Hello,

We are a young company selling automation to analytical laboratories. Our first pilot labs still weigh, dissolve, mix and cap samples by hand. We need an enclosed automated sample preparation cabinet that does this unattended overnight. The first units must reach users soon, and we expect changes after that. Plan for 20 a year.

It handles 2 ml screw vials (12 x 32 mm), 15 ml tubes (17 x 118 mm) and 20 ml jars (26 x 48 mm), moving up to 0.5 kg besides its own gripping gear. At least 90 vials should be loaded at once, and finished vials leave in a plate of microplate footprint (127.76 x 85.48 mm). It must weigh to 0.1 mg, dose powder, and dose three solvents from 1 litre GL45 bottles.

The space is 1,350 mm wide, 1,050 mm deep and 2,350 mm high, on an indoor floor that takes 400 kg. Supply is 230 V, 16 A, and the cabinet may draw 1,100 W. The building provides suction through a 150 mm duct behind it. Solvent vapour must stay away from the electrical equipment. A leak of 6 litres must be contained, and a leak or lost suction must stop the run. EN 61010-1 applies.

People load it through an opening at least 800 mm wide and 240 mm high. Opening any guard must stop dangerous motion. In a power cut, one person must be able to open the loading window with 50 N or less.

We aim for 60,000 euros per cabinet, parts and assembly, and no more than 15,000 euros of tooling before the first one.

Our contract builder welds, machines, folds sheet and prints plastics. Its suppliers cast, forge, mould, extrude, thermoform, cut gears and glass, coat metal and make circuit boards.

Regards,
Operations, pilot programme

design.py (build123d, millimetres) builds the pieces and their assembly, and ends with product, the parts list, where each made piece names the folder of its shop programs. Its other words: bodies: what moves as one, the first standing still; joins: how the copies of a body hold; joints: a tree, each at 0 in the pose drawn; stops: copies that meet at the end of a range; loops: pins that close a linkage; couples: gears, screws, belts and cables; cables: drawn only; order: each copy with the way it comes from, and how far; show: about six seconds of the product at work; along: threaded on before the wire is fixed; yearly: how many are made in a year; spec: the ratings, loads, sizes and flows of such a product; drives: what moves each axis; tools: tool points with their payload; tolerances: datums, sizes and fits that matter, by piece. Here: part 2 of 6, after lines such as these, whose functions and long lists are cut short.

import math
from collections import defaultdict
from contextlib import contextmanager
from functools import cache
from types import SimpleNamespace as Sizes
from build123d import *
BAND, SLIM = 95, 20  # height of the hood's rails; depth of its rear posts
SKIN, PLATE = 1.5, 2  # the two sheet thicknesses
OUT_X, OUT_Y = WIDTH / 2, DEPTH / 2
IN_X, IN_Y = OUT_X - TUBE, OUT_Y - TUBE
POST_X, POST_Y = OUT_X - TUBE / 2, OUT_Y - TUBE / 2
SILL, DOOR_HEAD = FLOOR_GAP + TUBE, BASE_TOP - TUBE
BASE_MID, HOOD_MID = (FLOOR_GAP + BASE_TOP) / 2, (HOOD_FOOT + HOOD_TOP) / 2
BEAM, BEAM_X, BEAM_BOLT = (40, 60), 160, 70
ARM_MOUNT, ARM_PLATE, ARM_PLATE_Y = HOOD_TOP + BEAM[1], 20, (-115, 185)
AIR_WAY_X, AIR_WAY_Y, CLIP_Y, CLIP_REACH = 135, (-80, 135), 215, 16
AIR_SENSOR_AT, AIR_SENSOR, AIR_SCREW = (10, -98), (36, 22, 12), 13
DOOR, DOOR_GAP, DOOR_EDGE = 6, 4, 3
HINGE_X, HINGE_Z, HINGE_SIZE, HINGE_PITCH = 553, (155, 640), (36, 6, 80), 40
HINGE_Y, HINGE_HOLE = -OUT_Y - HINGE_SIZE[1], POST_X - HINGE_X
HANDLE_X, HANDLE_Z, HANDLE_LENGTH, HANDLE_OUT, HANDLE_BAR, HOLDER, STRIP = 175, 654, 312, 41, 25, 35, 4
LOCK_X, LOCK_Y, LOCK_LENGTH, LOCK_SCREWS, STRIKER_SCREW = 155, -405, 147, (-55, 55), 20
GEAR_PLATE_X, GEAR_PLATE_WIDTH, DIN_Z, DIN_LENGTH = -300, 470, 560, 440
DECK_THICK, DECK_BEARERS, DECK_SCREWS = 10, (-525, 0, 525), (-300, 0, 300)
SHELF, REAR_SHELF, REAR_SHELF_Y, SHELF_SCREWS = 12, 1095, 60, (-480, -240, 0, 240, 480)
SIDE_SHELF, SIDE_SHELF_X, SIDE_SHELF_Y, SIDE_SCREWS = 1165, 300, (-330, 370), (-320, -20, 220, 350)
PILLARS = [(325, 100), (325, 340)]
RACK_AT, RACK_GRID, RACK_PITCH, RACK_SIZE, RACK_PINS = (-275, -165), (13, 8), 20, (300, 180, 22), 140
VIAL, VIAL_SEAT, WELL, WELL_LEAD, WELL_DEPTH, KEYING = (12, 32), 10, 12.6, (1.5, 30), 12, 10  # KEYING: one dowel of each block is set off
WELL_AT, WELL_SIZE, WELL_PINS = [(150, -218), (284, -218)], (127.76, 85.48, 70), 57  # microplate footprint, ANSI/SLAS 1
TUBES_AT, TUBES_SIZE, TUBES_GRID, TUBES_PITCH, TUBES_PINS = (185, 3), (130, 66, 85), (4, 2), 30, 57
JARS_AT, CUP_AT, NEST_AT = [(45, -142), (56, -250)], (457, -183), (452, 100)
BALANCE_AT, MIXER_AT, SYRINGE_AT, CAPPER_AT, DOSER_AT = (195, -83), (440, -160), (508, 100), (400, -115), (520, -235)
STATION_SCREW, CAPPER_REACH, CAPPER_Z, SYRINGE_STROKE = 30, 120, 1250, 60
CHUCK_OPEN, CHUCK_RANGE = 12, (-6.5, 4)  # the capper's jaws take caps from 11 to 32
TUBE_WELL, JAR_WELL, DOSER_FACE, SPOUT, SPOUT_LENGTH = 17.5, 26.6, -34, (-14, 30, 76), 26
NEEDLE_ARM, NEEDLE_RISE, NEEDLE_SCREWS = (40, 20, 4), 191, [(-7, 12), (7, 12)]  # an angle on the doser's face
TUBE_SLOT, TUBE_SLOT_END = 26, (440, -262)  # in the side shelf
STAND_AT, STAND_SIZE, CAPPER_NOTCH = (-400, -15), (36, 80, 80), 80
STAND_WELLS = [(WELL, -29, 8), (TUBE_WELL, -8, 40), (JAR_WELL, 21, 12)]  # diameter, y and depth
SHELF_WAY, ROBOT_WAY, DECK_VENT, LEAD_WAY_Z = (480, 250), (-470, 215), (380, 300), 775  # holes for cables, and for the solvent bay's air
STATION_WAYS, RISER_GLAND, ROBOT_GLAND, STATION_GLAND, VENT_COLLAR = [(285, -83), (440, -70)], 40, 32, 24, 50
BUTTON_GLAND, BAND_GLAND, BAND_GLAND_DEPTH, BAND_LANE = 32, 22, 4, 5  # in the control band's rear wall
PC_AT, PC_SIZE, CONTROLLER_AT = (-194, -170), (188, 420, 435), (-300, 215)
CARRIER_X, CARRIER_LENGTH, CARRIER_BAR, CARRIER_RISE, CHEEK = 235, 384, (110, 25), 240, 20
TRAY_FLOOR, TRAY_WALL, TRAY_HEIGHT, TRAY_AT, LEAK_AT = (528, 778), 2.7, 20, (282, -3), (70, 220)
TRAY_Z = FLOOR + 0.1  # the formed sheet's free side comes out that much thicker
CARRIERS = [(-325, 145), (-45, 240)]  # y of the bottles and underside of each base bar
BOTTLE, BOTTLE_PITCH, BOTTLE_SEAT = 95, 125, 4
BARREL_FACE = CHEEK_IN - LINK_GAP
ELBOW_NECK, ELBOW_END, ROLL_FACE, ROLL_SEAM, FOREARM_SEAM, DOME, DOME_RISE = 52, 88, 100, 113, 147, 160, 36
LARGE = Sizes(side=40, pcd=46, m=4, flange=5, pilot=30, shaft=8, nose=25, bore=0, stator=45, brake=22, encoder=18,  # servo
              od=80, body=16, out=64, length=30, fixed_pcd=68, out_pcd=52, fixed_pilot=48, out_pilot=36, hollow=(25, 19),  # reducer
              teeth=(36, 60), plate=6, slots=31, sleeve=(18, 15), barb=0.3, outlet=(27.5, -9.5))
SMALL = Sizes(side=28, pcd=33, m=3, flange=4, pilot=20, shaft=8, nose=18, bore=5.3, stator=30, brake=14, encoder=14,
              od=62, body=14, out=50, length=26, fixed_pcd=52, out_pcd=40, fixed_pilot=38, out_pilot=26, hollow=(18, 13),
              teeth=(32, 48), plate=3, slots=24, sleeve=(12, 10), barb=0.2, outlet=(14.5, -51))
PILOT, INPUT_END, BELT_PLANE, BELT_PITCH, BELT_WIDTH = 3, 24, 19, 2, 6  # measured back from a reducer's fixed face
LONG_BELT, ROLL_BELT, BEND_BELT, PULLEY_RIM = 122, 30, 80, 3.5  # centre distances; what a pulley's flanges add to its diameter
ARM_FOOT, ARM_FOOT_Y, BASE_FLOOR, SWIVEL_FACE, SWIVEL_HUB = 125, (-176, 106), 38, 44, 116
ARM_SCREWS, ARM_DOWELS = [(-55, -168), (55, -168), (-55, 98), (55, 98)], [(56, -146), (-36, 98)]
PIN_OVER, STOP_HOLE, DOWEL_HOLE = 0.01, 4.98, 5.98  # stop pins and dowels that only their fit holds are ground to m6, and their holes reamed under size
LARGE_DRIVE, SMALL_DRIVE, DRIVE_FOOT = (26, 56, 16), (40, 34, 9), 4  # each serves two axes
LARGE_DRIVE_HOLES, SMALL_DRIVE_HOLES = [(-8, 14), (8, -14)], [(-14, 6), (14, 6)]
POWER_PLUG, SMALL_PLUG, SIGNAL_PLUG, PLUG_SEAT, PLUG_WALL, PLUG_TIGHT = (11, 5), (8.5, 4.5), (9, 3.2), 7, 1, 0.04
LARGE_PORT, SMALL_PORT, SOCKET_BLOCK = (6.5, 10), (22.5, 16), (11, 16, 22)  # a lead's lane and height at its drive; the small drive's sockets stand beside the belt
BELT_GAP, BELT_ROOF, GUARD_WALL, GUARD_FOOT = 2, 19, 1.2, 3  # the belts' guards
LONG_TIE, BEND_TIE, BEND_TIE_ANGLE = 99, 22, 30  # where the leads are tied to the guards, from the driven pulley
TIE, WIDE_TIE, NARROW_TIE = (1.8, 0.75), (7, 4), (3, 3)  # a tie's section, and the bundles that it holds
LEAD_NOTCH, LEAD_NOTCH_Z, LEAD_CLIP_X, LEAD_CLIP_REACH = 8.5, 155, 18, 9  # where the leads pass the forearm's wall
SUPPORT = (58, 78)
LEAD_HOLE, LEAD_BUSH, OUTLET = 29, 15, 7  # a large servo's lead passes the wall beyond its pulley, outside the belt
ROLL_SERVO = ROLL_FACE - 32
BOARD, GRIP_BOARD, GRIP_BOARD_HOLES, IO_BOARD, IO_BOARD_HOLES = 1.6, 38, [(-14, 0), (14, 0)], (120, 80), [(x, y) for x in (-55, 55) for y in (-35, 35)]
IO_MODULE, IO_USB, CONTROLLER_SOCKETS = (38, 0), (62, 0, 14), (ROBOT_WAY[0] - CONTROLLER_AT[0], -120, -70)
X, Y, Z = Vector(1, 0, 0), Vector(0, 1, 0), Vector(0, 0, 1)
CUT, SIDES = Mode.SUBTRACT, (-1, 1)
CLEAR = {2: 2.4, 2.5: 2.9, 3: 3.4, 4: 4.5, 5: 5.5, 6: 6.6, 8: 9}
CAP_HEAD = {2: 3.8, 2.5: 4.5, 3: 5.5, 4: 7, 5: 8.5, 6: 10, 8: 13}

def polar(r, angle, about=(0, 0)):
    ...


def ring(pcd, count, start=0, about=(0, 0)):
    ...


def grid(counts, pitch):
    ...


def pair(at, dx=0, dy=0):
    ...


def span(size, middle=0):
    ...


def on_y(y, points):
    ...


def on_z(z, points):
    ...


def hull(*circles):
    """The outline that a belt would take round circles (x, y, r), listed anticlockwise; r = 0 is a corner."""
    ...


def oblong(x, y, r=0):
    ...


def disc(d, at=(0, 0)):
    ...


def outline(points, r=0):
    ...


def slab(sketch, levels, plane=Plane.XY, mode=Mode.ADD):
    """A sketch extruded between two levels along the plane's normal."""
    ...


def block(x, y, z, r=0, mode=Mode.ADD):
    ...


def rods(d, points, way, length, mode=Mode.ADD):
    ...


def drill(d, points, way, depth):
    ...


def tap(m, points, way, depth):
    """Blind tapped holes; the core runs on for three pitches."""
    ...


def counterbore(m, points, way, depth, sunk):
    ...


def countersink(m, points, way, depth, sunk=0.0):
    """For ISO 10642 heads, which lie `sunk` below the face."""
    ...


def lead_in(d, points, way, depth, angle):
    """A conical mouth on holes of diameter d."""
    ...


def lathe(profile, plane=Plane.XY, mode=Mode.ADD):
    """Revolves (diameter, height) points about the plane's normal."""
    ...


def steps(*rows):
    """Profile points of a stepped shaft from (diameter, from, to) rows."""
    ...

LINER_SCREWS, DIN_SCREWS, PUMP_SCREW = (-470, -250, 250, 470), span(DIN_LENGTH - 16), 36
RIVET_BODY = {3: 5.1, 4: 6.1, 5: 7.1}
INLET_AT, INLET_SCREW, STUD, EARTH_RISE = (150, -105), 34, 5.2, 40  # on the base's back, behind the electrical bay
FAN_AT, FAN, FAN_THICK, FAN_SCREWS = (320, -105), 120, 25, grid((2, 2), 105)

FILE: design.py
def make_button(kind):
    """A 22 mm panel switch; the panel's face is z = 0."""
    head = {"push": [(30, 0), (30, 3), (28, 5), (23, 5), (23, 4), (0, 4.5)],
            "key": [(30, 0), (30, 4), (27, 14), (0, 14)],
            "stop": [(32, 0), (32, 14), (24, 16), (24, 24), (40, 26), (40, 36), (34, 41), (0, 43)]}[kind]
    with BuildPart() as p:
        lathe([(0, -40), (19, -40), (19, -14), (22, -14), (22, 0), *head])
        if kind == "key":
            slab(hull((0, 14, 3), (0, 30, 10)), span(2.5), Plane.YZ)
    return p.part


def make_stop_collar():
    with BuildPart() as p:
        lathe([(32, 0), (40, 0), (40, 10), (36, 14), (32, 14)])
    return p.part


def make_ring_nut():
    with BuildPart() as p:
        lathe(steps((28, 0, 7), (22, 7, 0)))
    return p.part


# ---------------------------------------------------------------- doors
DOOR_WIDTH, DOOR_HEIGHT = IN_X - 2 * DOOR_EDGE, DOOR_HEAD - SILL - 2 * DOOR_GAP
HOLDER_X, HOLDER_BLEND = (HANDLE_LENGTH - HOLDER) / 2, 4


def make_door():
    """The right door, x from the cabinet's middle; turned over, it is the left one."""
    with BuildPart() as p:
        block((DOOR_EDGE, DOOR_EDGE + DOOR_WIDTH), span(DOOR_HEIGHT), span(DOOR), 3)
        holes = [(HINGE_X - HINGE_HOLE, z + s * HINGE_PITCH / 2) for z in HINGE_Z for s in SIDES] + [(HANDLE_X + s * HOLDER_X, HANDLE_Z) for s in SIDES]
        drill(CLEAR[5], [(x, z - BASE_MID, -DOOR / 2) for x, z in holes], Z, DOOR)
        drill(CLEAR[4], on_z(-DOOR / 2, pair((LOCK_X, HANDLE_Z - BASE_MID), STRIKER_SCREW)), Z, DOOR)
    return p.part


def make_hinge_leaf(side):
    """side 1 is the frame's leaf with the pin, -1 the door's; the pin lies on z."""
    w, t, h = HINGE_SIZE
    with BuildPart() as p:
        slab(oblong(sorted((side * 0.5, side * w)), span(h), 3), (-t, 0), Plane.XZ)
        drill(2 * t + 1, [(0, 0, -h / 2)], Z, h)
        for a, b in ([(-h / 2, -15), (15, h / 2)] if side > 0 else [(-14.9, 14.9)]):
            rods(2 * t - 1, [(0, 0, a)], Z, b - a)
            block((0, side * 8), (0, t - 1), (a, b))
        rods(5 if side > 0 else 5.1, [(0, 0, -h / 2)], Z, h, Mode.ADD if side > 0 else CUT)
        countersink(5, [(side * HINGE_HOLE, 0, s * HINGE_PITCH / 2) for s in SIDES], Y, t)
    return p.part


def make_handle_strip():
    with BuildPart() as p:
        block(span(HANDLE_LENGTH + 4), span(40), (0, STRIP), 3)
        drill(CLEAR[5], [(s * HOLDER_X, 0, 0) for s in SIDES], Z, STRIP)
        drill(4, on_z(0, pair((LOCK_X - HANDLE_X, 0), STRIKER_SCREW)), Z, STRIP)  # the striker's screws
    return p.part


def make_handle_holder():
    """Stands on the strip at z = 0; the bar enters from +x."""
    with BuildPart() as p:
        slab(hull((-16, 0, 0), (16, 0, 0), (0, HANDLE_OUT, 16)), span(HOLDER), Plane.YZ)
        fillet(p.faces().sort_by(Axis.X)[0].edges().sort_by(Axis.Z)[1:], HOLDER_BLEND)
        drill(HANDLE_BAR + 0.2, [(HOLDER / 2, 0, HANDLE_OUT)], -X, 20)
        tap(5, [(0, 0, 0)], Z, 13)
    return p.part


def make_handle_bar():
    with BuildPart() as p:
        half = HANDLE_LENGTH / 2 - HOLDER + 20
        lathe(steps((HANDLE_BAR, -half, half), (HANDLE_BAR - 4, half, -half)))
    return p.part


def make_door_lock():
    with BuildPart() as p:
        block(span(LOCK_LENGTH), (0, 40), (-23, 0), 2)
        counterbore(5, [(x, 12, -23) for x in LOCK_SCREWS], Z, 23, 8)
    return p.part


STRIKER_FOOT = -OUT_Y + DOOR - LOCK_Y
STRIKER_SCREWS = on_y(STRIKER_FOOT + 6, pair((0, HANDLE_Z - DOOR_HEAD), STRIKER_SCREW))


def make_striker():
    with BuildPart() as p:
        block(span(60), (STRIKER_FOOT, 0), (-22, -6))
        block(span(60), (STRIKER_FOOT, STRIKER_FOOT + 6), (HANDLE_Z - DOOR_HEAD - 8, -22))
        drill(CLEAR[4], STRIKER_SCREWS, -Y, 6)
    return p.part


# ---------------------------------------------------------------- deck, shelves and stations
def keyed_pins(reach, at=(0, 0)):
    """Two dowels on which a block sits one way round only."""
    return [(at[0] - reach, at[1]), (at[0] + reach, at[1] + KEYING)]


DECK_PINS = keyed_pins(RACK_PINS, RACK_AT) + keyed_pins(TUBES_PINS, TUBES_AT) + [q for at in WELL_AT for q in keyed_pins(WELL_PINS, at)]
DECK_FIXINGS = pair(BALANCE_AT, STATION_SCREW) + pair(MIXER_AT, STATION_SCREW) + pair(NEST_AT, 0, STATION_SCREW) + pair(STAND_AT, 0, STATION_SCREW) + JARS_AT
COLUMN_AT = (CAPPER_AT[0] + CAPPER_REACH, CAPPER_AT[1])
DOSING_AT = (DOSER_AT[0] + SPOUT[0] - SPOUT_LENGTH / math.sqrt(2), DOSER_AT[1] + SPOUT[1])
SHELF_FIXINGS = pair(SYRINGE_AT, 0, STATION_SCREW) + pair(DOSER_AT, 0, STATION_SCREW) + pair(COLUMN_AT, 0, STATION_SCREW)
SIDE_BEARER_X, SEAL_SQUEEZE = IN_X - SLIM / 2, 0.5


def make_deck():
    with BuildPart() as p:
        block(span(2 * IN_X - 4), span(2 * IN_Y - 4), (-DECK_THICK, 0), 5)
        countersink(5, [(x, y, 0) for x in DECK_BEARERS for y in DECK_SCREWS], -Z, DECK_THICK)
        drill(DOWEL_HOLE, on_z(0, DECK_PINS), -Z, DECK_THICK)
        drill(CLEAR[5], on_z(0, DECK_FIXINGS), -Z, DECK_THICK)
        for d, ways in ((STATION_GLAND, STATION_WAYS), (RISER_GLAND, [SHELF_WAY]), (ROBOT_GLAND, [ROBOT_WAY]), (VENT_COLLAR, [DECK_VENT])):
            drill(d, on_z(0, ways), -Z, DECK_THICK)
    return p.part


def make_deck_seal():
    """Closes the slot round the deck and stands up as a rim, which holds 3 litres."""
    with BuildPart() as p:
        block(span(2 * IN_X), span(2 * IN_Y), (0, 4))
        block(span(2 * (IN_X + SEAL_SQUEEZE)), span(2 * (IN_Y + SEAL_SQUEEZE)), (-DECK_THICK, 0))
        block(span(2 * IN_X - 4), span(2 * IN_Y - 4), (-DECK_THICK, 0), 5, CUT)
        block(span(2 * IN_X - 16), span(2 * IN_Y - 16), (0, 4), 3, CUT)
    return p.part


RISERS = [(*at, d) for at, d in zip(ring(27, 10, -90), (5, 4) * 3 + (3.2,) * 4)] + [(0, 0, 6)]  # data and supply of three stations, four tubes, the drain
STATION_LEADS, ROBOT_LEAD = [(-5, 0, 5), (5, 0, 4)], [(0, 0, 10)]
BAND_LEADS, BUTTON_LEAD = [(lane * BAND_LANE, 0, 4) for lane in (-1, 0, 1)], [(0, 0, 4)]


def make_gland(d, leads, deep=DECK_THICK, wall=0):
    """A rubber grommet, slit to each hole, so that leads go in with their plugs on; the slits aren't drawn"""
    with BuildPart() as p:
        lathe([(0, -deep), *steps((d, -deep, 0), (d + 6, 0, 6)), (0, 6)])
        if wall:  # a lip holds it behind a tube's wall
            lathe([(0, -deep), (d, -deep), (d + 2, -wall), (0, -wall)])
        for x, y, lead in leads:
            drill(lead, [(x, y, 6)], -Z, deep + 6)
    return p.part


def make_vent_collar():
    """The hood's suction draws the solvent bay's air through it; it stands higher than any spill."""
    with BuildPart() as p:
        lathe(steps((VENT_COLLAR, -DECK_THICK, 0), (VENT_COLLAR + 6, 0, 20), (VENT_COLLAR - 4, 20, -DECK_THICK)))
    return p.part


def make_rear_shelf():
    with BuildPart() as p:
        block(span(2 * IN_X - 4), (REAR_SHELF_Y, OUT_Y - 4), (-SHELF, 0), 5)
        countersink(5, [(x, POST_Y, 0) for x in SHELF_SCREWS], -Z, SHELF)
        drill(CLEAR[5], on_z(0, PILLARS), -Z, SHELF)
        drill(RISER_GLAND, on_z(0, [SHELF_WAY]), -Z, SHELF)
        drill(ROBOT_GLAND, on_z(0, [ROBOT_WAY]), -Z, SHELF)
    return p.part


def make_side_shelf():
    with BuildPart() as p:
        with BuildSketch():
            add(oblong((SIDE_SHELF_X, IN_X + 2), SIDE_SHELF_Y))
            add(oblong((0, CAPPER_AT[0] + CAPPER_NOTCH / 2), span(CAPPER_NOTCH, CAPPER_AT[1])), mode=CUT)  # the arm holds a vial up to the capper here
            fillet(vertices(), 5)
            add(hull((*TUBE_SLOT_END, TUBE_SLOT / 2), (*DOSING_AT, TUBE_SLOT / 2)), mode=CUT)  # the arm lowers a tube into it, and brings it upright under the spout
        extrude(amount=-SHELF)
        countersink(5, on_z(0, [(SIDE_BEARER_X, y) for y in SIDE_SCREWS] + PILLARS), -Z, SHELF)
        drill(CLEAR[5], on_z(0, SHELF_FIXINGS), -Z, SHELF)
        drill(CLEAR[8], on_z(0, [CUP_AT]), -Z, SHELF)
        drill(RISER_GLAND, on_z(0, [SHELF_WAY]), -Z, SHELF)
    return p.part


def make_pillar(d=16, high=SIDE_SHELF - SHELF - REAR_SHELF, m=5, deep=11):
    with BuildPart() as p:
        lathe([(0, 0), (d - 1, 0), (d, 0.5), (d, high - 0.5), (d - 1, high), (0, high)])
        tap(m, [(0, 0, 0)], Z, deep)
        tap(m, [(0, 0, high)], -Z, deep)
    return p.part


def make_hatch():
    """Closes the arm's base, in which lie the swivel's belt and the first drive."""
    with BuildPart() as p:
        block(span(ARM_FOOT + 3), (-60, AIR_WAY_Y[1] - 0.5), (0, PLATE), 5)
        drill(CLEAR[4], [(x, -y, 0) for x, y in HATCH_SCREWS], Z, PLATE)
    return p.part


def make_arm_plate():
    """An open frame: the air rises past the arm's foot, and has the duct's full area on its way to the spigot."""
    with BuildPart() as p:
        block(span(2 * BEAM_X + BEAM[0]), ARM_PLATE_Y, (0, ARM_PLATE), 10)
        block(span(2 * AIR_WAY_X), AIR_WAY_Y, (0, ARM_PLATE), 15, CUT)
        drill(8, [(sx * BEAM_X, sy * BEAM_BOLT, 0) for sx in SIDES for sy in SIDES], Z, ARM_PLATE)
        drill(CLEAR[6], [(x, -y, 0) for x, y in ARM_SCREWS], Z, ARM_PLATE)
        drill(6.05, [(x, -y, 0) for x, y in ARM_DOWELS], Z, ARM_PLATE)
        tap(3, on_z(ARM_PLATE, pair(AIR_SENSOR_AT, AIR_SCREW)), -Z, 7)
    return p.part


def make_air_sensor():
    with BuildPart() as p:
        add(make_drive(AIR_SENSOR, pair((0, 0), AIR_SCREW)))
        rods(6, [(0, 0, AIR_SENSOR[2] / 2)], Y, 45)  # the probe reaches under the spigot
    return p.part


def holder(size, wells, d, seat, pins):
    """A block with wells whose floors lie at `seat`, and two holes underneath for the deck's dowels."""
    block(span(size[0]), span(size[1]), (0, size[2]), 6)
    drill(d, on_z(seat, wells), Z, size[2] - seat)
    lead_in(d, on_z(size[2], wells), -Z, *WELL_LEAD)
    drill(6.2, on_z(0, keyed_pins(pins)), Z, 10)


def make_vial_rack():
    with BuildPart() as p:
        holder(RACK_SIZE, grid(RACK_GRID, RACK_PITCH), WELL, VIAL_SEAT, RACK_PINS)
    return p.part


def make_well_block():
    """Holds 24 vials of 12 x 32, with their caps standing clear for the fingers."""
    with BuildPart() as p:
        holder(WELL_SIZE, grid((6, 4), RACK_PITCH), WELL, WELL_SIZE[2] - WELL_DEPTH, WELL_PINS)
    return p.part


def make_tube_block():
    with BuildPart() as p:
        holder(TUBES_SIZE, grid(TUBES_GRID, TUBES_PITCH), TUBE_WELL, 15, TUBES_PINS)
    return p.part


def make_cup(d, high, bore, floor, m):
    with BuildPart() as p:
        lathe([(0, 0), (d - 1, 0), (d, 0.5), (d, high - 1), (d - 2, high), (bore + 2, high), (bore, high - 1), (bore, floor), (0, floor)])
        drill(m, [(0, 0, 0)], Z, floor)
    return p.part


def make_jar_nest():
    return make_cup(36, 26, JAR_WELL, 13, 5)


CUP_FLOOR, O_RING, O_RING_SEAT, DRAIN_PLAIN = 15, (8, 1.5), (10.3, 2.3), 3.5  # the ring is squeezed by 23 %


def make_rinse_cup():
    """Stands under the needle, and drains through the hollow screw that holds it; below the thread an O-ring seals it on the screw's plain shank."""
    d, deep = O_RING_SEAT
    with BuildPart() as p:
        add(make_cup(34, 38, 28, CUP_FLOOR, 8))
        lathe([(0, 0), (d + 0.4, 0), (d, 0.4), (d, deep), *steps((8.5, deep, DRAIN_PLAIN + 1)), (0, DRAIN_PLAIN + 1)], mode=CUT)
    return p.part


def make_o_ring():
    with BuildPart() as p:
        Torus((O_RING[0] + O_RING_SEAT[0]) / 4, O_RING[1] / 2)
    return p.part


def make_drain_fitting():
    with BuildPart() as p:
        with BuildSketch():
            RegularPolygon(13 / 2, 6, major_radius=False)
        extrude(amount=-12)
        rods(8, [(0, 0, 0)], Z, SHELF + CUP_FLOOR)
        drill(4, [(0, 0, -12)], Z, SHELF + CUP_FLOOR + 12)
        drill(6, [(0, 0, -12)], Z, 9)
    return p.part


def make_vial_stand():
    """Here the arm changes its grip on a vial, a tube or a jar, from the cap to the body."""
    w, d, top = STAND_SIZE
    with BuildPart() as p:
        block(span(w), span(d), (0, top), 6)
        for well, y, deep in STAND_WELLS:
            drill(well, [(0, y, top)], -Z, deep)
            lead_in(well, [(0, y, top)], -Z, *WELL_LEAD)
        tap(5, on_z(0, pair((0, 0), 0, STATION_SCREW)), Z, 11.5)
    return p.part


def make_plate_nest():
    with BuildPart() as p:
        block(span(100), span(142), (0, 14), 6)
        block(span(WELL_SIZE[1] + 0.5), span(WELL_SIZE[0] + 0.5), (11, 14), 3, CUT)  # ANSI/SLAS 1 footprint
        drill(5, on_z(0, pair((0, 0), 0, STATION_SCREW)), Z, 11)
    return p.part


def make_microplate():
    """Takes 24 finished vials to the analyser; it is put in and taken out by hand."""
    with BuildPart() as p:
        block(span(WELL_SIZE[1]), span(WELL_SIZE[0]), (0, 14), 3.2)
        drill(WELL, on_z(14, grid((4, 6), 19)), -Z, WELL_DEPTH)
        lead_in(WELL, on_z(14, grid((4, 6), 19)), -Z, *WELL_LEAD)
    return p.part


def make_vessel(d, high, neck, shoulder, wall=1):
    """A vial, tube or jar; the neck begins at `shoulder[1]`."""
    outer = [(d - 2 * wall, 0), (d, wall), (d, shoulder[0]), (neck, shoulder[1]), (neck, high)]
    with BuildPart() as p:
        lathe([(0, 0), *outer, *[(w - 2 * wall, max(z, wall)) for w, z in outer[:0:-1]], (0, wall)])
    return p.part


def make_bottle():
    wall, neck, (shoulder, throat), heel, blend = 2.5, 45, (150, 205), 5, 60  # GL45
    with BuildPart() as p:
        for inset, mode in ((0, Mode.ADD), (wall, CUT)):
            body, top = BOTTLE / 2 - inset, neck / 2 - inset
            with BuildSketch(Plane.XZ) as section:
                Polygon((0, inset), (body, inset), (body, shoulder), (top, throat), (top, CARRIER_RISE), (0, CARRIER_RISE), align=None)
                for corner, r in (((body, inset), heel - inset), ((body, shoulder), blend - inset), ((top, throat), blend / 3 + inset)):
                    fillet(section.vertices().sort_by_distance((*corner, 0))[0], r)
            revolve(mode=mode)
    return p.part


def make_cap(d, high, neck, top=1.5):
    """Its origin lies on the vessel's mouth."""
    with BuildPart() as p:
        lathe([(0, 0), (neck, 0), (neck, top - high), (d, top - high), (d, top - 0.5), (d - 1, top), (0, top)])
    return p.part


def make_bottle_cap():
    with BuildPart() as p:
        add(make_cap(54, 26, 45, 4))  # GL45
        rods(11, on_z(4, pair((0, 0), 12)), Z, 28)  # 1/4-28 fittings for draw-off and vent
        drill(3.2, on_z(0, pair((0, 0), 12)), Z, 32)
    return p.part


WASTE_PORTS = {"valve": (-12, 0, 32), "drain": (12, 0, 32), "vent": (-5, 14, 20)}  # their mouths


def make_waste_cap():
    """A 1/4-28 fitting for the valve's waste, and two glands for 6 mm tube: the rinse cup's drain, and a vent that is always open."""
    with BuildPart() as p:
        add(make_cap(54, 26, 45, 4))  # GL45
        for port, (x, y, top) in WASTE_PORTS.items():
            rods(11, [(x, y, 4)], Z, top - 4)
            drill(3.2 if port == "valve" else 4, [(x, y, top)], -Z, top)
        drill(6, [WASTE_PORTS["drain"], WASTE_PORTS["vent"]], -Z, 12)
    return p.part


def make_balance():
    with BuildPart() as p:
        block(span(114), span(86), (0, 142), 3)
        block(span(108), span(80), (60, 142), 2, CUT)  # draught shield
        slab(hull((-22, 146, 8), (22, 146, 8)), (38, 44), Plane.XZ, CUT)
        lathe([(0, 60), (10, 60), (10, 66), (50, 66), (50, 69), (0, 69)])  # pan
        drill(5, on_z(0, pair((0, 0), STATION_SCREW)), Z, 12)
    return p.part


MIXER_TOP, MIXER_HEAD, ORBIT, MIXER_PIN = 56, 105, 2, 22
MIXER_WELLS = [(WELL, polar(16, 240), 17), (TUBE_WELL, polar(15, 155), 45), (JAR_WELL, polar(10.5, 5), 22)]  # diameter, place and depth


def make_mixer():
    with BuildPart() as p:
        block(span(112), span(112), (0, MIXER_TOP - 8), 6)
        block(span(122), span(120), (MIXER_TOP - 8, MIXER_TOP), 4)
        rods(14, [(-35, -56, 26)], -Y, 4)
        lathe([(0, 30), *steps((20, 30, 40), (10.1, 40, MIXER_TOP)), (0, MIXER_TOP)], mode=CUT)
        slab(hull((MIXER_PIN - 1, 0, 2.05), (MIXER_PIN + 2 * ORBIT + 1, 0, 2.05)), (MIXER_TOP - 6, MIXER_TOP), mode=CUT)
        drill(5, on_z(0, pair((0, 0), STATION_SCREW)), Z, 12)
    return p.part


def make_mixer_crank():
    with BuildPart() as p:
        lathe([(0, 30.1), *steps((19.8, 30.1, 39.9), (10, 39.9, MIXER_TOP + 0.9)), (0, MIXER_TOP + 0.9)])
        lathe([(0, 44), *steps((5.1, 44, 48.1), (4.1, 48.1, MIXER_TOP + 1)), (0, MIXER_TOP + 1)], Plane.XY.shift_origin((ORBIT, 0)), CUT)
    return p.part


def make_mixer_cup():
    """The crank carries it round a 4 mm orbit, and a pin in a slot keeps it from turning, so it swirls a vial, a tube or a jar alike."""
    with BuildPart() as p:
        lathe([(0, 44.1), *steps((5, 44.1, 48), (4, 48, MIXER_TOP + 1), (55, MIXER_TOP + 1, MIXER_HEAD - 3)), (50, MIXER_HEAD), (0, MIXER_HEAD)])
        rods(4, [(MIXER_PIN, 0, MIXER_TOP + 1)], -Z, 6)
        for well, place, deep in MIXER_WELLS:
            drill(well, on_z(MIXER_HEAD, [place]), -Z, deep)
            lead_in(well, on_z(MIXER_HEAD, [place]), -Z, *WELL_LEAD)
    return p.part


SYRINGE, VALVE_Z, PORT = (-46, 65), 222, 26  # the barrel's axis, from the pump's middle; the valve's ports are 1/4-28
VALVE_PORTS = [(SYRINGE[0] + 2 + dx, VALVE_Z + dz) for dx in (6, -6) for dz in (5, -5)]  # three solvents and the waste
PISTON = 10.3  # a 5 ml syringe's


def make_syringe_pump():
    with BuildPart() as p:
        block((-28, 36), (-85, 85), (0, 245), 3)
        block((-30, -28), (-80, 45), (25, 240))
        rods(34, [(-28, SYRINGE[1], VALVE_Z)], -X, 30)  # valve
        rods(9, on_y(SYRINGE[1], VALVE_PORTS), Y, PORT)
        rods(9, [(*SYRINGE, VALVE_Z)], -Y, PORT)
        rods(16, [(*SYRINGE, 118)], Z, 90)
        drill(PISTON + 0.1, [(*SYRINGE, 118)], Z, SYRINGE_STROKE + 10)
        block((-28, -14), span(10.2, SYRINGE[1]), (40, 52 + SYRINGE_STROKE), mode=CUT)
        drill(5, on_z(0, pair((0, 0), 0, STATION_SCREW)), Z, 12)
    return p.part


CAPPER_TOP, NEEDLE_REACH = 42, DOSER_AT[0] + DOSER_FACE - CUP_AT[0]
NEEDLE_THREADS = [(DOSER_FACE, CUP_AT[1] - DOSER_AT[1] + y, NEEDLE_RISE + z) for y, z in NEEDLE_SCREWS]


def make_needle_arm():
    """Holds the needle's tip 127 over the rinse cup, so that the arm brings an upright 15 ml tube between them; y points away from the doser."""
    w, h, t = NEEDLE_ARM
    with BuildPart() as p:
        slab(outline([(0, 0), (w, 0), (w, t), (t, t), (t, h), (0, h)]), span(26), Plane.YZ)
        drill(CLEAR[4], on_y(0, NEEDLE_SCREWS), Y, t)
        drill(6, [(0, NEEDLE_REACH, 0)], Z, t)
    return p.part


def make_needle():
    with BuildPart() as p:
        lathe(steps((1.6, -30, -6), (6, -6, 0), (9, 0, 10), (0.8, 10, -30)))
    return p.part


def make_plunger():
    with BuildPart() as p:
        block((SYRINGE[0] - 7, -14.1), span(10, SYRINGE[1]), (40, 52))
        rods(8, [(*SYRINGE, 52)], Z, 75)
        rods(PISTON, [(*SYRINGE, 118)], Z, 9)
    return p.part


def make_capper_column():
    with BuildPart() as p:
        block(span(24), span(90), (0, CAPPER_Z - SIDE_SHELF - 20), 4)
        tap(5, on_z(0, pair((0, 0), 0, STATION_SCREW)), Z, 11)
        tap(5, on_z(CAPPER_Z - SIDE_SHELF - 20, pair((0, 0), 0, STATION_SCREW)), -Z, 11)
    return p.part


def make_capper():
    """Its origin lies on the spindle, under the head."""
    with BuildPart() as p:
        slab(hull((0, 0, 32), (CAPPER_REACH + 4, -36, 10), (CAPPER_REACH + 4, 36, 10)), (12, CAPPER_TOP))
        block((60, CAPPER_REACH + 14), span(88), (-20, 12), 6)
        block((35, 70), span(64), (-4, 12), 6)
        rods(22, [(44, -26, 8)], -Y, 14)
        lathe([(0, 12), *steps((14.1, 12, 24), (24, 24, 32)), (0, 32)], mode=CUT)
        counterbore(5, on_z(CAPPER_TOP, pair((CAPPER_REACH, 0), 0, STATION_SCREW)), -Z, 62, 50)
    return p.part


def jaw_tongue(play=0):
    half = [(3 + play, -8), (3 + play, -4 - play), (5 + play, -4 - play), (5 + play, play)]
    return outline(half + [(-x, z) for x, z in half[::-1]])


def make_capper_chuck():
    with BuildPart() as p:
        lathe([(0, -8), (50, -8), (50, 0), (66, 2), (66, 11.5), *steps((14, 11.5, 24.1), (23.8, 24.1, 31.9)), (0, 31.9)])
        for s in SIDES:
            slab(jaw_tongue(0.05), (s * (CHUCK_OPEN + CHUCK_RANGE[0]), s * (CHUCK_OPEN + 7 + CHUCK_RANGE[1])), Plane.XZ, CUT)
    return p.part

def make_capper_jaw():
    """While the chuck turns, the arm draws the vial along at the thread's pitch."""
    with BuildPart() as p:
        slab(outline([(CHUCK_OPEN + y, z) for y, z in ((0, -8.05), (16, -8.05), (16, -34), (10, -40), (10, -80), (0, -80))]), span(14), Plane.YZ)
        block(span(6), (CHUCK_OPEN, CHUCK_OPEN + 7), (-9, -8))
        slab(jaw_tongue(), (-CHUCK_OPEN, -CHUCK_OPEN - 7), Plane.XZ)
    return p.part


def make_doser():
    with BuildPart() as p:
        slab(outline([(-10, 0), (30, 0), (30, 243), (DOSER_FACE, 243), (DOSER_FACE, 110), (-4, 32), (-10, 8)], 3), span(140), Plane.XZ)
        block((-31, 27), span(134), (243, 247), 4)  # hopper lid
        rods(10, [SPOUT], Vector(-1, 0, -1).normalized(), SPOUT_LENGTH)
        drill(4, NEEDLE_THREADS, X, 8)
        drill(5, on_z(0, pair((0, 0), 0, STATION_SCREW)), Z, 12)
    return p.part


# ---------------------------------------------------------------- what the base holds
def make_pc():
    w, d, h = PC_SIZE
    with BuildPart() as p:
        block(span(w), span(d), (0, h), 3)
        face = Plane.XZ.offset(d / 2)
        for k in range(3):  # drive bays
            slab(oblong((-56, 62), span(17, 368 + 20 * k)), (-3, 0), face, CUT)
        slab(oblong((-54, 40), (10, 232)), (-2, 0), face, CUT)
        for k in range(9):  # louvres
            slab(oblong((-54, 40), span(16, 22 + 24 * k)), (-2, 0), face)
        slab(oblong((-54, w / 2), span(2, 236)), (-1, 0), face, CUT)
        rods(26, [(-46, -d / 2, 332), (-9, -d / 2, 262)], -Y, 5)
        rods(10, [(-w / 2, -d / 2 + 15, z) for z in (30, 410)], -X, 3)
    return p.part


def make_controller():
    with BuildPart() as p:
        block(span(425), span(280), (0, 125), 4)
        for k in range(12):
            block(span(6, -180 + 14 * k), (-140, -138), (25, 100), mode=CUT)
        rods(26, [(x, 0, 125) for x in CONTROLLER_SOCKETS], Z, 14)  # robot, mains and safety sockets
    return p.part


def tray_form(wall, top):
    """The tray's room, grown by `wall`, with 5 degrees of draft."""
    with BuildPart() as p:
        extrude(Plane.XY.offset(TRAY_WALL - wall) * oblong(*(span(side + 2 * wall) for side in TRAY_FLOOR), 10 + wall), top - TRAY_WALL + wall, taper=-5)
        fillet(p.faces().sort_by(Axis.Z)[0].edges(), 3 + wall)
    return p.part


def make_spill_tray():
    """One skin without seams, under bottles, pumps and tubes alike; it holds 7 litres."""
    with BuildPart() as p:
        add(tray_form(TRAY_WALL, TRAY_HEIGHT))
        add(tray_form(0, TRAY_HEIGHT + 1), mode=CUT)
    return p.part


def make_carrier_cheek():
    """x is the cabinet's y, and y its height over the tray."""
    (y0, z0), (y1, z1) = [(y, z - TRAY_Z - TRAY_WALL) for y, z in CARRIERS]
    with BuildPart() as p:
        slab(outline([(y0 - 60, 0), (y1 + 60, 0), (y1 + 60, z1 + 40), (y1 - 60, z1 + 40), (y1 - 60, z0 + 40), (y0 - 60, z0 + 40)], 8), span(CHEEK))
        block((y0 + 70, y1 + 40), (20, z0 + 20), span(CHEEK), 12, CUT)
        drill(CLEAR[5], [(y + s * 35, z + CARRIER_BAR[1] / 2, -CHEEK / 2) for y, z in ((y0, z0), (y1, z1)) for s in SIDES], Z, CHEEK)
    return p.part


BOTTLES, BACK_FIXINGS = grid((3, 1), BOTTLE_PITCH), span(BOTTLE_PITCH)
WASTE_BOTTLE = (1, BOTTLES[-1][0])  # its carrier, and its place there
BAR_GROOVE, BAR_GROOVE_SLANT = (30, 5, 2), -25


def carrier_bar():
    block(span(CARRIER_LENGTH), span(CARRIER_BAR[0]), (0, CARRIER_BAR[1]))
    tap(5, [(x, CARRIER_BAR[0] / 2, CARRIER_BAR[1] / 2) for x in BACK_FIXINGS], -Y, 11)


def bar_grooves():
    """On the front face, between the bottles."""
    with BuildSketch() as s, Locations(*pair((0, CARRIER_BAR[1] / 2), BOTTLE_PITCH / 2)):
        SlotOverall(*BAR_GROOVE[:2], rotation=BAR_GROOVE_SLANT)
    return s.sketch


def make_base_bar():
    with BuildPart() as p:
        carrier_bar()
        drill(BOTTLE + 2, on_z(CARRIER_BAR[1], BOTTLES), -Z, BOTTLE_SEAT)
        slab(bar_grooves(), (CARRIER_BAR[0] / 2 - BAR_GROOVE[2], CARRIER_BAR[0] / 2), Plane.XZ, CUT)
        for s in SIDES:
            tap(5, [(s * CARRIER_LENGTH / 2, y, CARRIER_BAR[1] / 2) for y in (-35, 35)], -s * X, 12)
    return p.part


def make_neck_bar():
    with BuildPart() as p:
        carrier_bar()
        with BuildSketch(), Locations(*BOTTLES):
            SlotOverall(78, 58, rotation=90)  # a bottle lifts, tilts and comes out to the front
        extrude(amount=CARRIER_BAR[1], mode=CUT)
    return p.part


def make_carrier_back():
    """The neck bar hangs in its two open slots, and lifts off to free the caps."""
    with BuildPart() as p:
        block(span(CARRIER_LENGTH - 2), (0, CARRIER_RISE + CARRIER_BAR[1]), (0, STRIP), 3)
        drill(CLEAR[5], [(x, CARRIER_BAR[1] / 2, 0) for x in BACK_FIXINGS], Z, STRIP)
        for x in BACK_FIXINGS:
            slab(hull((x, CARRIER_RISE + CARRIER_BAR[1] / 2 + 0.2, 3.7), (x, 2 * CARRIER_RISE, 3.7)), (0, STRIP), mode=CUT)
    return p.part


def make_shoulder_screw():
    with BuildPart() as p:
        lathe([(0, -7), *steps((5, -7, 0), (7, 0, STRIP + 0.1), (11, STRIP + 0.1, STRIP + 2.8)), (0, STRIP + 2.8)])
        block(span(1.2), span(12), (STRIP + 1.5, STRIP + 3), mode=CUT)
    return p.part


def make_pump():
    with BuildPart() as p:
        block(span(54), span(86), (0, 4), 5)
        block(span(50), span(56), (4, 50), 4)
        rods(48, [(0, 0, 50)], Z, 24)
        rods(7, [(x, 0, 62) for x in (-12, 12)], Y, 32)
        drill(CLEAR[4], on_z(0, pair((0, 0), 0, PUMP_SCREW)), Z, 4)
    return p.part


def make_din_rail():  # EN 60715, 35 x 7.5
    half = [(13.5, 0), (13.5, 6.5), (17.5, 6.5), (17.5, 7.5), (12.5, 7.5), (12.5, 1)]
    with BuildPart() as p:
        slab(outline(half + [(-y, z) for y, z in half[::-1]]), span(DIN_LENGTH), Plane.YZ)
        drill(CLEAR[4], [(x, 0, 0) for x in DIN_SCREWS], Z, 1)
    return p.part


def make_din_unit(w, h, d):
    """Switchgear that clips on the rail."""
    with BuildPart() as p:
        block(span(w), span(h), (4, d - 14))
        block(span(w), span(45), (d - 14, d))
        slab(outline([(-17, 4), (17, 4), (17, 6.5), (17.5, 6.5), (17.5, 7.5), (-17.5, 7.5), (-17.5, 6.5), (-17, 6.5)]), span(w), Plane.YZ, CUT)
    return p.part


def make_inlet():
    with BuildPart() as p:
        block(span(82), span(78), (0, 4), 4)
        block(span(49), span(69), (-38, 0), 3)
        block(span(25), (-30, -10), (-14, 4), 2, CUT)  # IEC 60320 C20
        block(span(24), (6, 28), (4, 10), 2)
        drill(CLEAR[4], on_z(0, pair((0, 0), INLET_SCREW)), Z, 4)
    return p.part


def make_earth_stud():
    """Pressed into the sheet at z = 0; it carries a toothed washer, the wire's ring lug and a nut."""
    with BuildPart() as p:
        lathe([(0, -SKIN), *steps((STUD + 0.08, -SKIN, 0), (10, 0, 2), (5, 2, 12)), (0, 12)])
        block((0, 14), span(4), (1, 2))
        with BuildSketch(Plane.XY.offset(2)):
            RegularPolygon(4, 6, major_radius=False)
        extrude(amount=4)
    return p.part


def make_earth_lug():
    with BuildPart() as p:
        rods(10, [(0, 0, 0)], Z, 2)
        block(span(4), (-14, 0), (1, 2))
        drill(5.3, [(0, 0, 0)], Z, 2)
    return p.part


def make_cable_clip():
    """Its screw stands on the origin, and the cable runs along x."""
    with BuildPart() as p:
        block(span(15), (-7, CLIP_REACH), (0, 2))
        rods(14, [(-7.5, CLIP_REACH, 7.2)], X, 15)
        drill(10.2, [(-7.5, CLIP_REACH, 7.2)], X, 15)
        drill(5.3, [(0, 0, 0)], Z, 2)
    return p.part


def make_fan():
    with BuildPart() as p:
        block(span(FAN), span(FAN), (-FAN_THICK, 0), 5)
        drill(FAN - 4, [(0, 0, 0)], -Z, FAN_THICK)
        drill(CLEAR[4], on_z(0, FAN_SCREWS), -Z, FAN_THICK)
        rods(44, [(0, 0, -2)], -Z, FAN_THICK - 2)
        for x, y in ring(2, 4):
            rods(4, [(0, 0, 2.5 - FAN_THICK)], Vector(x, y), FAN / 2 - 1)
    return p.part


def make_bush(d, length):
    with BuildPart() as p:
        lathe(steps((d, -length, 0), (d + 5, 0, 1.5), (d - 2.4, 1.5, -length)))
    return p.part


RIVET_MOUTH, RIVET_LENGTH = 0.8, 2.2  # in thread diameters: the thread begins behind the wall and the bulge


def make_rivet_nut(m):
    # As set, flush with the wall at z = 0; its bulge behind the wall isn't drawn
    with BuildPart() as p:
        lathe(steps((RIVET_BODY[m], -RIVET_LENGTH * m, 0), (m + 0.4, 0, -RIVET_MOUTH * m), (m, -RIVET_MOUTH * m, -RIVET_LENGTH * m)))
    return p.part


def make_small_unit(x, y, z):
    with BuildPart() as p:
        block(span(x), span(y), (0, z), 2)
    return p.part


def make_board(size, holes):
    with BuildPart() as p:
        block(span(size[0]), span(size[1]), (0, BOARD), 3)
        drill(3.2, on_z(0, holes), Z, BOARD)
    return p.part


def make_switching_board():
    return make_board(IO_BOARD, IO_BOARD_HOLES)


def make_gripper_board():
    return make_board((GRIP_BOARD, GRIP_BOARD), GRIP_BOARD_HOLES)


SPACER, LONG_SPACER, SPACER_STUD = 10, 16, 8


def make_spacer(length):
    with BuildPart() as p:
        with BuildSketch():
            RegularPolygon(5.5 / 2, 6, major_radius=False)
        extrude(amount=length)
        rods(3, [(0, 0, 0)], -Z, SPACER_STUD)
        drill(3, [(0, 0, length)], -Z, 7)
    return p.part


# ---------------------------------------------------------------- bought drive parts, all
def shaft_flat(d, levels, mode=CUT):
    """The flat, 0.5 deep on the +x side, that a set screw bears on."""
    block((d / 2 - 0.5, d / 2 + 1), span(d), levels, mode=mode)


ROTOR_LINER = (4.57, 3.8, 100)  # 7-gauge needle tube: outside, bore, length


def servo_section(s):
    """A square with its corners relieved for the flange screws."""
    far, near = s.side / 2, (s.pcd - CAP_HEAD[s.m] - 1) / math.sqrt(2) - s.side / 2
    return outline([(far, -near), (far, near), (near, far), (-near, far), (-far, near), (-far, -near), (-near, -far), (near, -far)])


def make_servo(s):
    """Housing and stator; its flange lies on z = 0 and its shaft points up."""
    with BuildPart() as p:
        block(span(s.side), span(s.side), (-s.flange, 0), 2)
        slab(servo_section(s), (-s.stator, -s.flange))
        rods(s.pilot, [(0, 0, 0)], Z, 2)
        drill(s.shaft + 0.1, [(0, 0, 2)], -Z, s.stator + 2)
        drill(s.side / 2 + 0.6, [(0, 0, -6)], -Z, s.stator - 10)
        drill(CLEAR[s.m], on_z(0, ring(s.pcd, 2, 45)), -Z, s.flange)
        if s is LARGE:  # the swivelling outlet of its flying lead
            block((s.side / 2, s.outlet[0] + OUTLET / 2), span(OUTLET), span(OUTLET, s.outlet[1]))
    return p.part


def make_rotor(s):
    with BuildPart() as p:
        tail = -s.stator - s.brake - s.encoder + 3
        lathe([(s.bore, tail), *steps((s.shaft, tail, 4.1 - s.stator), (s.side / 2, 4.1 - s.stator, -6.1), (s.shaft, -6.1, s.nose)), (s.bore, s.nose)])
        shaft_flat(s.shaft, (2.5, s.nose))
    return p.part


def make_brake(s):
    with BuildPart() as p:
        slab(servo_section(s), (-s.stator - s.brake, -s.stator))
        drill(s.shaft + 0.1, [(0, 0, -s.stator)], -Z, s.brake)
    return p.part


def make_encoder(s):
    top, d = -s.stator - s.brake, s.pcd - CAP_HEAD[s.m] - 2
    with BuildPart() as p:
        tail = top - s.encoder
        lathe([(d, top), (d, tail + 2), (d - 4, tail), *steps((s.bore and ROTOR_LINER[0] + 0.1, tail, tail + 2.5), (s.shaft + 0.1, tail + 2.5, top))])
        if s is SMALL:  # the outlet of its flying lead
            rods(OUTLET, on_y(0, [s.outlet]), -X, 4)
    return p.part


def make_spline(s):
    """A strain-wave unit's circular spline and cross-roller outer ring; its fixed face is z = 0."""
    with BuildPart() as p:
        lathe([(s.fixed_pilot - 1, -PILOT), *steps((s.fixed_pilot, 0.5 - PILOT, 0), (s.od, 0, s.body), (s.out - 8, s.body, 3), (s.hollow[0] + 0.1, 3, -PILOT))])
        drill(s.m, on_z(0, ring(s.fixed_pcd, 6)), Z, 11)
    return p.part


def make_flexspline(s):
    """Flexspline, cross-roller inner ring and output flange."""
    with BuildPart() as p:
        tip = s.length + PILOT - 0.2
        lathe([*steps((s.out - 8.1, 3.1, s.body + 0.1), (s.out, s.body + 0.1, s.length), (s.out_pilot, s.length, tip - 0.5)), (s.out_pilot - 1, tip),
               *steps((s.hollow[1], tip, s.length - 4), (s.hollow[0] + 0.1, s.length - 4, 12), (s.hollow[0] + 14, 12, 3.1))])
        drill(s.m, on_z(s.length, ring(s.out_pcd, 6)), -Z, 8)
    return p.part


def make_wave_generator(s):
    d, bore = s.hollow
    with BuildPart() as p:
        lathe(steps((d, -INPUT_END, 3.1), (d + 13.9, 3.1, 11.9), (d, 11.9, s.length - 4.5), (bore, s.length - 4.5, -INPUT_END)))
        shaft_flat(d, (-INPUT_END, -8))
    return p.part


SHOULDER_HUB = Sizes(shaft=LARGE.shaft, d=LARGE.hollow[0] + 13.9, levels=(3.1, 11.9), neck=18, end=-13.5, m=4, screw=-9)
GEARHEAD_HUB = Sizes(shaft=SMALL.shaft, d=19.9, levels=(7, 14.9), neck=16, end=2.3, m=3, screw=4.3)


def make_wave_hub(hub):
    """The wave generator of a reducer that its servo drives directly; a set screw in its neck bears on the shaft's flat."""
    with BuildPart() as p:
        lathe([*steps((hub.neck, hub.end, hub.levels[0]), (hub.d, *hub.levels), (hub.shaft, hub.levels[1], hub.end + 0.4)), (hub.shaft + 0.8, hub.end)])
        drill(hub.m, [(0, 0, hub.screw)], X, hub.neck / 2)
    return p.part


GEARHEAD_PCD, GEARHEAD_OUT, GEARHEAD_OUT_PCD, GEARHEAD_BODY, GEARHEAD_LENGTH = 56, 29, 18, 46, 23
GEARHEAD_PIN = polar(GEARHEAD_OUT_PCD / 2, 45)


def make_gearhead():
    with BuildPart() as p:
        lathe(steps((GEARHEAD_BODY - 0.04, 0, 6), (64, 6, 11), (GEARHEAD_BODY, 11, 20), (28, 20, 6.9), (SMALL.pilot, 6.9, 0)))
        drill(3.2, [(0, 0, GEARHEAD_HUB.screw)], X, GEARHEAD_BODY / 2)  # for the key of the hub's set screw; the hand closes it
        drill(3, on_z(0, ring(SMALL.pcd, 2, 45)), Z, 8)
        drill(CLEAR[3], on_z(6, ring(GEARHEAD_PCD, 4, 45)), Z, 5)
    return p.part


def make_gearhead_output():
    with BuildPart() as p:
        lathe(steps((27.9, 7, 20.1), (GEARHEAD_OUT, 20.1, GEARHEAD_LENGTH), (SMALL.bore, GEARHEAD_LENGTH, 19), (SMALL.shaft + 1, 19, 15), (20, 15, 7)))
        drill(3, on_z(GEARHEAD_LENGTH, ring(GEARHEAD_OUT_PCD, 4)), -Z, 6.5)
        drill(3, on_z(GEARHEAD_LENGTH, [GEARHEAD_PIN]), -Z, 4)
    return p.part


def pulley_tip(teeth):
    return teeth * BELT_PITCH / math.pi - 0.5  # 2GT


def pulley_hub(teeth):
    return round(pulley_tip(teeth)) - 2


def make_pulley(teeth, bore):
    tip = pulley_tip(teeth)
    with BuildPart() as p:
        with BuildSketch(Plane.XY.offset(-3.5)):
            Circle(tip / 2)
            with PolarLocations(tip / 2 - 0.15, teeth, 180 / teeth):
                Circle(0.6, mode=CUT)
        extrude(amount=7)
        rods(tip + PULLEY_RIM, [(0, 0, -4.5), (0, 0, 3.5)], Z, 1)
        rods(pulley_hub(teeth), [(0, 0, 4.5)], Z, 5)
        drill(bore, [(0, 0, -4.5)], Z, 14)
        drill(3, [(0, 0, 7)], X, tip)
    return p.part


def make_belt(s, centres):  # its teeth aren't drawn
    small, large = (pulley_tip(n) / 2 for n in s.teeth)
    with BuildPart() as p:
        slab(hull((0, 0, large + 1), (centres, 0, small + 1)), span(BELT_WIDTH))
        slab(hull((0, 0, large), (centres, 0, small)), span(BELT_WIDTH), mode=CUT)
    return p.part


def make_ring(outer, inner, width):
    with BuildPart() as p:
        lathe(steps((outer, 0, width), (inner, width, 0)))
    return p.part


def make_drive(size, holes):
    with BuildPart() as p:
        add(make_small_unit(*size))
        counterbore(3, on_z(size[2], holes), -Z, size[2], size[2] - DRIVE_FOOT)
    return p.part


def drive_ports(lane, level, ends):
    """Where a drive takes its four leads, by side and end; z points out of the sockets, and y away from the drive's foot."""
    return {(s, end): Plane((s * lane, y, level), x_dir=-end * X, z_dir=end * Y) for end, y in zip(SIDES, ends) for s in SIDES}


SOCKET_ENDS, TOOL_PORT = (-SMALL_DRIVE[1] / 2, SOCKET_BLOCK[1] - SMALL_DRIVE[1] / 2), (-1, 1)
PORTS = {"Large": drive_ports(*LARGE_PORT, span(LARGE_DRIVE[1])), "Small": drive_ports(*SMALL_PORT, SOCKET_ENDS)}
PLUGS = {"Power plug": POWER_PLUG, "Small power plug": SMALL_PLUG, "Signal plug": SIGNAL_PLUG}


def port_plugs(kind, port):
    return (["Power plug"] if kind == "Large" else [] if port == TOOL_PORT else ["Small power plug"]) + ["Signal plug"]


def plug_section(piece, tight=0):
    """Two bevelled corners key it. The signal plug lies above the lead's line, the power plug below."""
    (w, h), up = PLUGS[piece], 1 if piece == "Signal plug" else -1
    half = [((w - tight) / 2, 0), ((w - tight) / 2, h - 1), (w / 2 - 1, h)]
    return outline([(up * x, up * (y + PLUG_WALL / 2)) for x, y in half + [(-x, y) for x, y in half[::-1]]])


def make_plug(piece):  # its contacts and latch aren't drawn
    with BuildPart() as p:
        slab(plug_section(piece), span(2 * PLUG_SEAT))
    return p.part


def drive_sockets(kind):
    for port, plane in PORTS[kind].items():
        for piece in port_plugs(kind, port):
            slab(plug_section(piece, PLUG_TIGHT), (-PLUG_SEAT, 0), plane, CUT)


def make_large_drive():
    with BuildPart() as p:
        add(make_drive(LARGE_DRIVE, LARGE_DRIVE_HOLES))
        drive_sockets("Large")
    return p.part


def make_small_drive():
    with BuildPart() as p:
        add(make_drive(SMALL_DRIVE, SMALL_DRIVE_HOLES))
        for s in SIDES:
            block(span(SOCKET_BLOCK[0], s * SMALL_PORT[0]), SOCKET_ENDS, (0, SOCKET_BLOCK[2]))
        drive_sockets("Small")
    return p.part


def make_cable_tie(bundle):  # drawn tight round its leads and a guard's roof, whose top is z = 0
    (w, h), (wide, t) = bundle, TIE
    with BuildPart() as p:
        slab(oblong(span(w + 2 * t), (-GUARD_WALL - t, h + t), t), span(wide), Plane.YZ)
        block(span(3), (w / 2, w / 2 + 3), (0.5, 3))
        slab(oblong(span(w), (-GUARD_WALL, h)), span(wide), Plane.YZ, CUT)
    return p.part


def make_lead_clip():
    """Its screw stands on the origin, and the lead runs along x."""
    with BuildPart() as p:
        block(span(7), (-3.5, LEAD_CLIP_REACH), (0, 1.6))
        rods(5.8, [(-3.5, LEAD_CLIP_REACH, 3)], X, 7)
        drill(4, [(-3.5, LEAD_CLIP_REACH, 3)], X, 7)
        drill(3.2, [(0, 0, 0)], Z, 1.6)
    return p.part


def make_arm_socket():
    with BuildPart() as p:
        lathe([*steps((20, -8, 0), (25, 0, 5), (23, 5, 22), (17, 22, 10)), (0, 10), (0, -8)])
    return p.part


GEAR_MOTOR, GEAR_MOTOR_PCD = (22, 66), 17


def make_gear_motor():
    with BuildPart() as p:
        lathe([(0, -GEAR_MOTOR[1]), *steps((GEAR_MOTOR[0], -GEAR_MOTOR[1], 0), (10, 0, 2), (6.1, 2, -4), (10, -4, -8)), (0, -8)])
        drill(2, on_z(0, ring(GEAR_MOTOR_PCD, 2, 90)), -Z, 4)
    return p.part


def make_gear_motor_shaft():
    with BuildPart() as p:
        lathe([(0, -7.9), *steps((9.8, -7.9, -4.1), (6, -4.1, 18)), (0, 18)])
        shaft_flat(6, (4, 18))
    return p.part


# ---------------------------------------------------------------- small made parts of the drives, all
def make_motor_plate(s):
    """The servo bears on z = 0; the slots let it slide along the belt."""
    with BuildPart() as p:
        corner, r = s.pcd / 2 / math.sqrt(2), s.m + 1
        waist = s.pilot / 2 + 3
        slab(hull((0, -s.slots, 5.5), (waist - r, -corner, r), (corner, corner, r), (0, s.slots, 5.5), (r - waist, corner, r), (-corner, -corner, r)), (0, s.plate))
        rods(s.pilot + 8, [(0, 0, 0)], Z, s.plate)
        drill(s.pilot + 0.2, [(0, 0, 0)], Z, s.plate)
        drill(s.m, on_z(0, ring(s.pcd, 2, 45)), Z, s.plate)
        with BuildSketch(), Locations((0, -s.slots), (0, s.slots)):
            SlotCenterToCenter(2, CLEAR[s.m])
        extrude(amount=s.plate, mode=CUT)
    return p.part


def make_large_motor_plate():
    return make_motor_plate(LARGE)


def make_small_motor_plate():
    return make_motor_plate(SMALL)


WEB = 6
POST, NECK_GROOVE = ROLL_FACE - WEB - ROLL_SERVO - SMALL.plate, WEB - PILOT + 0.2


def make_motor_post():
    return make_pillar(8, POST, 3, 8)


def make_sleeve(s):
    """Its barb snaps behind the driven link's web; it keeps the harness off the reducer's fast hollow shaft."""
    d, bore = s.sleeve
    top = s.length + WEB
    with BuildPart() as p:
        lathe([*steps((d - 0.2, -INPUT_END - 0.5, top - 6), (d + 2 * s.barb, top - 4, top - NECK_GROOVE), (d - 0.06, top - NECK_GROOVE, top), (d + 6, top, top + 1.5)),
               (bore + 1, top + 1.5), (bore, top + 1), (bore, -INPUT_END - 0.5)])
    return p.part


def make_large_sleeve():
    return make_sleeve(LARGE)


def make_small_sleeve():
    return make_sleeve(SMALL)


def make_crossing_tube():
    """Its shoulders lie between the shoulder housing and the side support."""
    d, bore = LARGE.sleeve
    left, right, end = BARREL_FACE + 0.2, SUPPORT[0] - 0.2, SUPPORT[0] + 8
    with BuildPart() as p:
        lathe([(d - 0.8, 14), *steps((d - 0.1, 14.5, left), (d + 2, left, right), (d - 0.1, right, end - 0.5)), (d - 0.8, end), *steps((bore, end, 14))])
    return p.part


LONG_TIES, BEND_TIES = [Pos(LONG_TIE, 0)], [Rot(0, 0, s * BEND_TIE_ANGLE) * Pos(BEND_TIE, 0) for s in SIDES]


def guard_outline(s, centres, gap):
    """This far round a belt and its pulleys' flanges, wherever the servo stands in its slots."""
    small, large = (pulley_tip(n) / 2 for n in s.teeth)
    with BuildSketch() as sketch:
        add(hull((0, 0, large + 1 + gap), (centres, 0, small + 1 + gap)))
        add(disc(2 * (large + gap) + PULLEY_RIM))
        add(disc(2 * (small + gap + 1) + PULLEY_RIM, (centres, 0)))
    return sketch.sketch


def guard_hood(s, centres, ties, bundle):
    """Shuts a belt and both its pulleys off from the harness, which enters the sleeve by a hole smaller than the fast shaft's bore.
    The link's floor is z = 0, and x runs from the reducer to the servo."""
    hood = slab(guard_outline(s, centres, BELT_GAP + GUARD_WALL), (0, BELT_ROOF + GUARD_WALL), mode=Mode.PRIVATE).solid()
    add(hood.fillet(1, hood.faces().sort_by(Axis.Z)[-1].edges()))
    slab(guard_outline(s, centres, BELT_GAP), (0, BELT_ROOF), mode=CUT)
    drill(s.sleeve[1] + 1, [(0, 0, BELT_ROOF)], Z, GUARD_WALL)
    lead_in(s.sleeve[1] + 1, [(0, 0, BELT_ROOF + GUARD_WALL)], -Z, 0.5, 45)
    with BuildSketch(Plane.XY.offset(BELT_ROOF)) as slots, Locations(*ties), GridLocations(1, bundle[0] + 2, 1, 2):
        Rectangle(3, 2)
    extrude(slots.sketch, GUARD_WALL, mode=CUT)
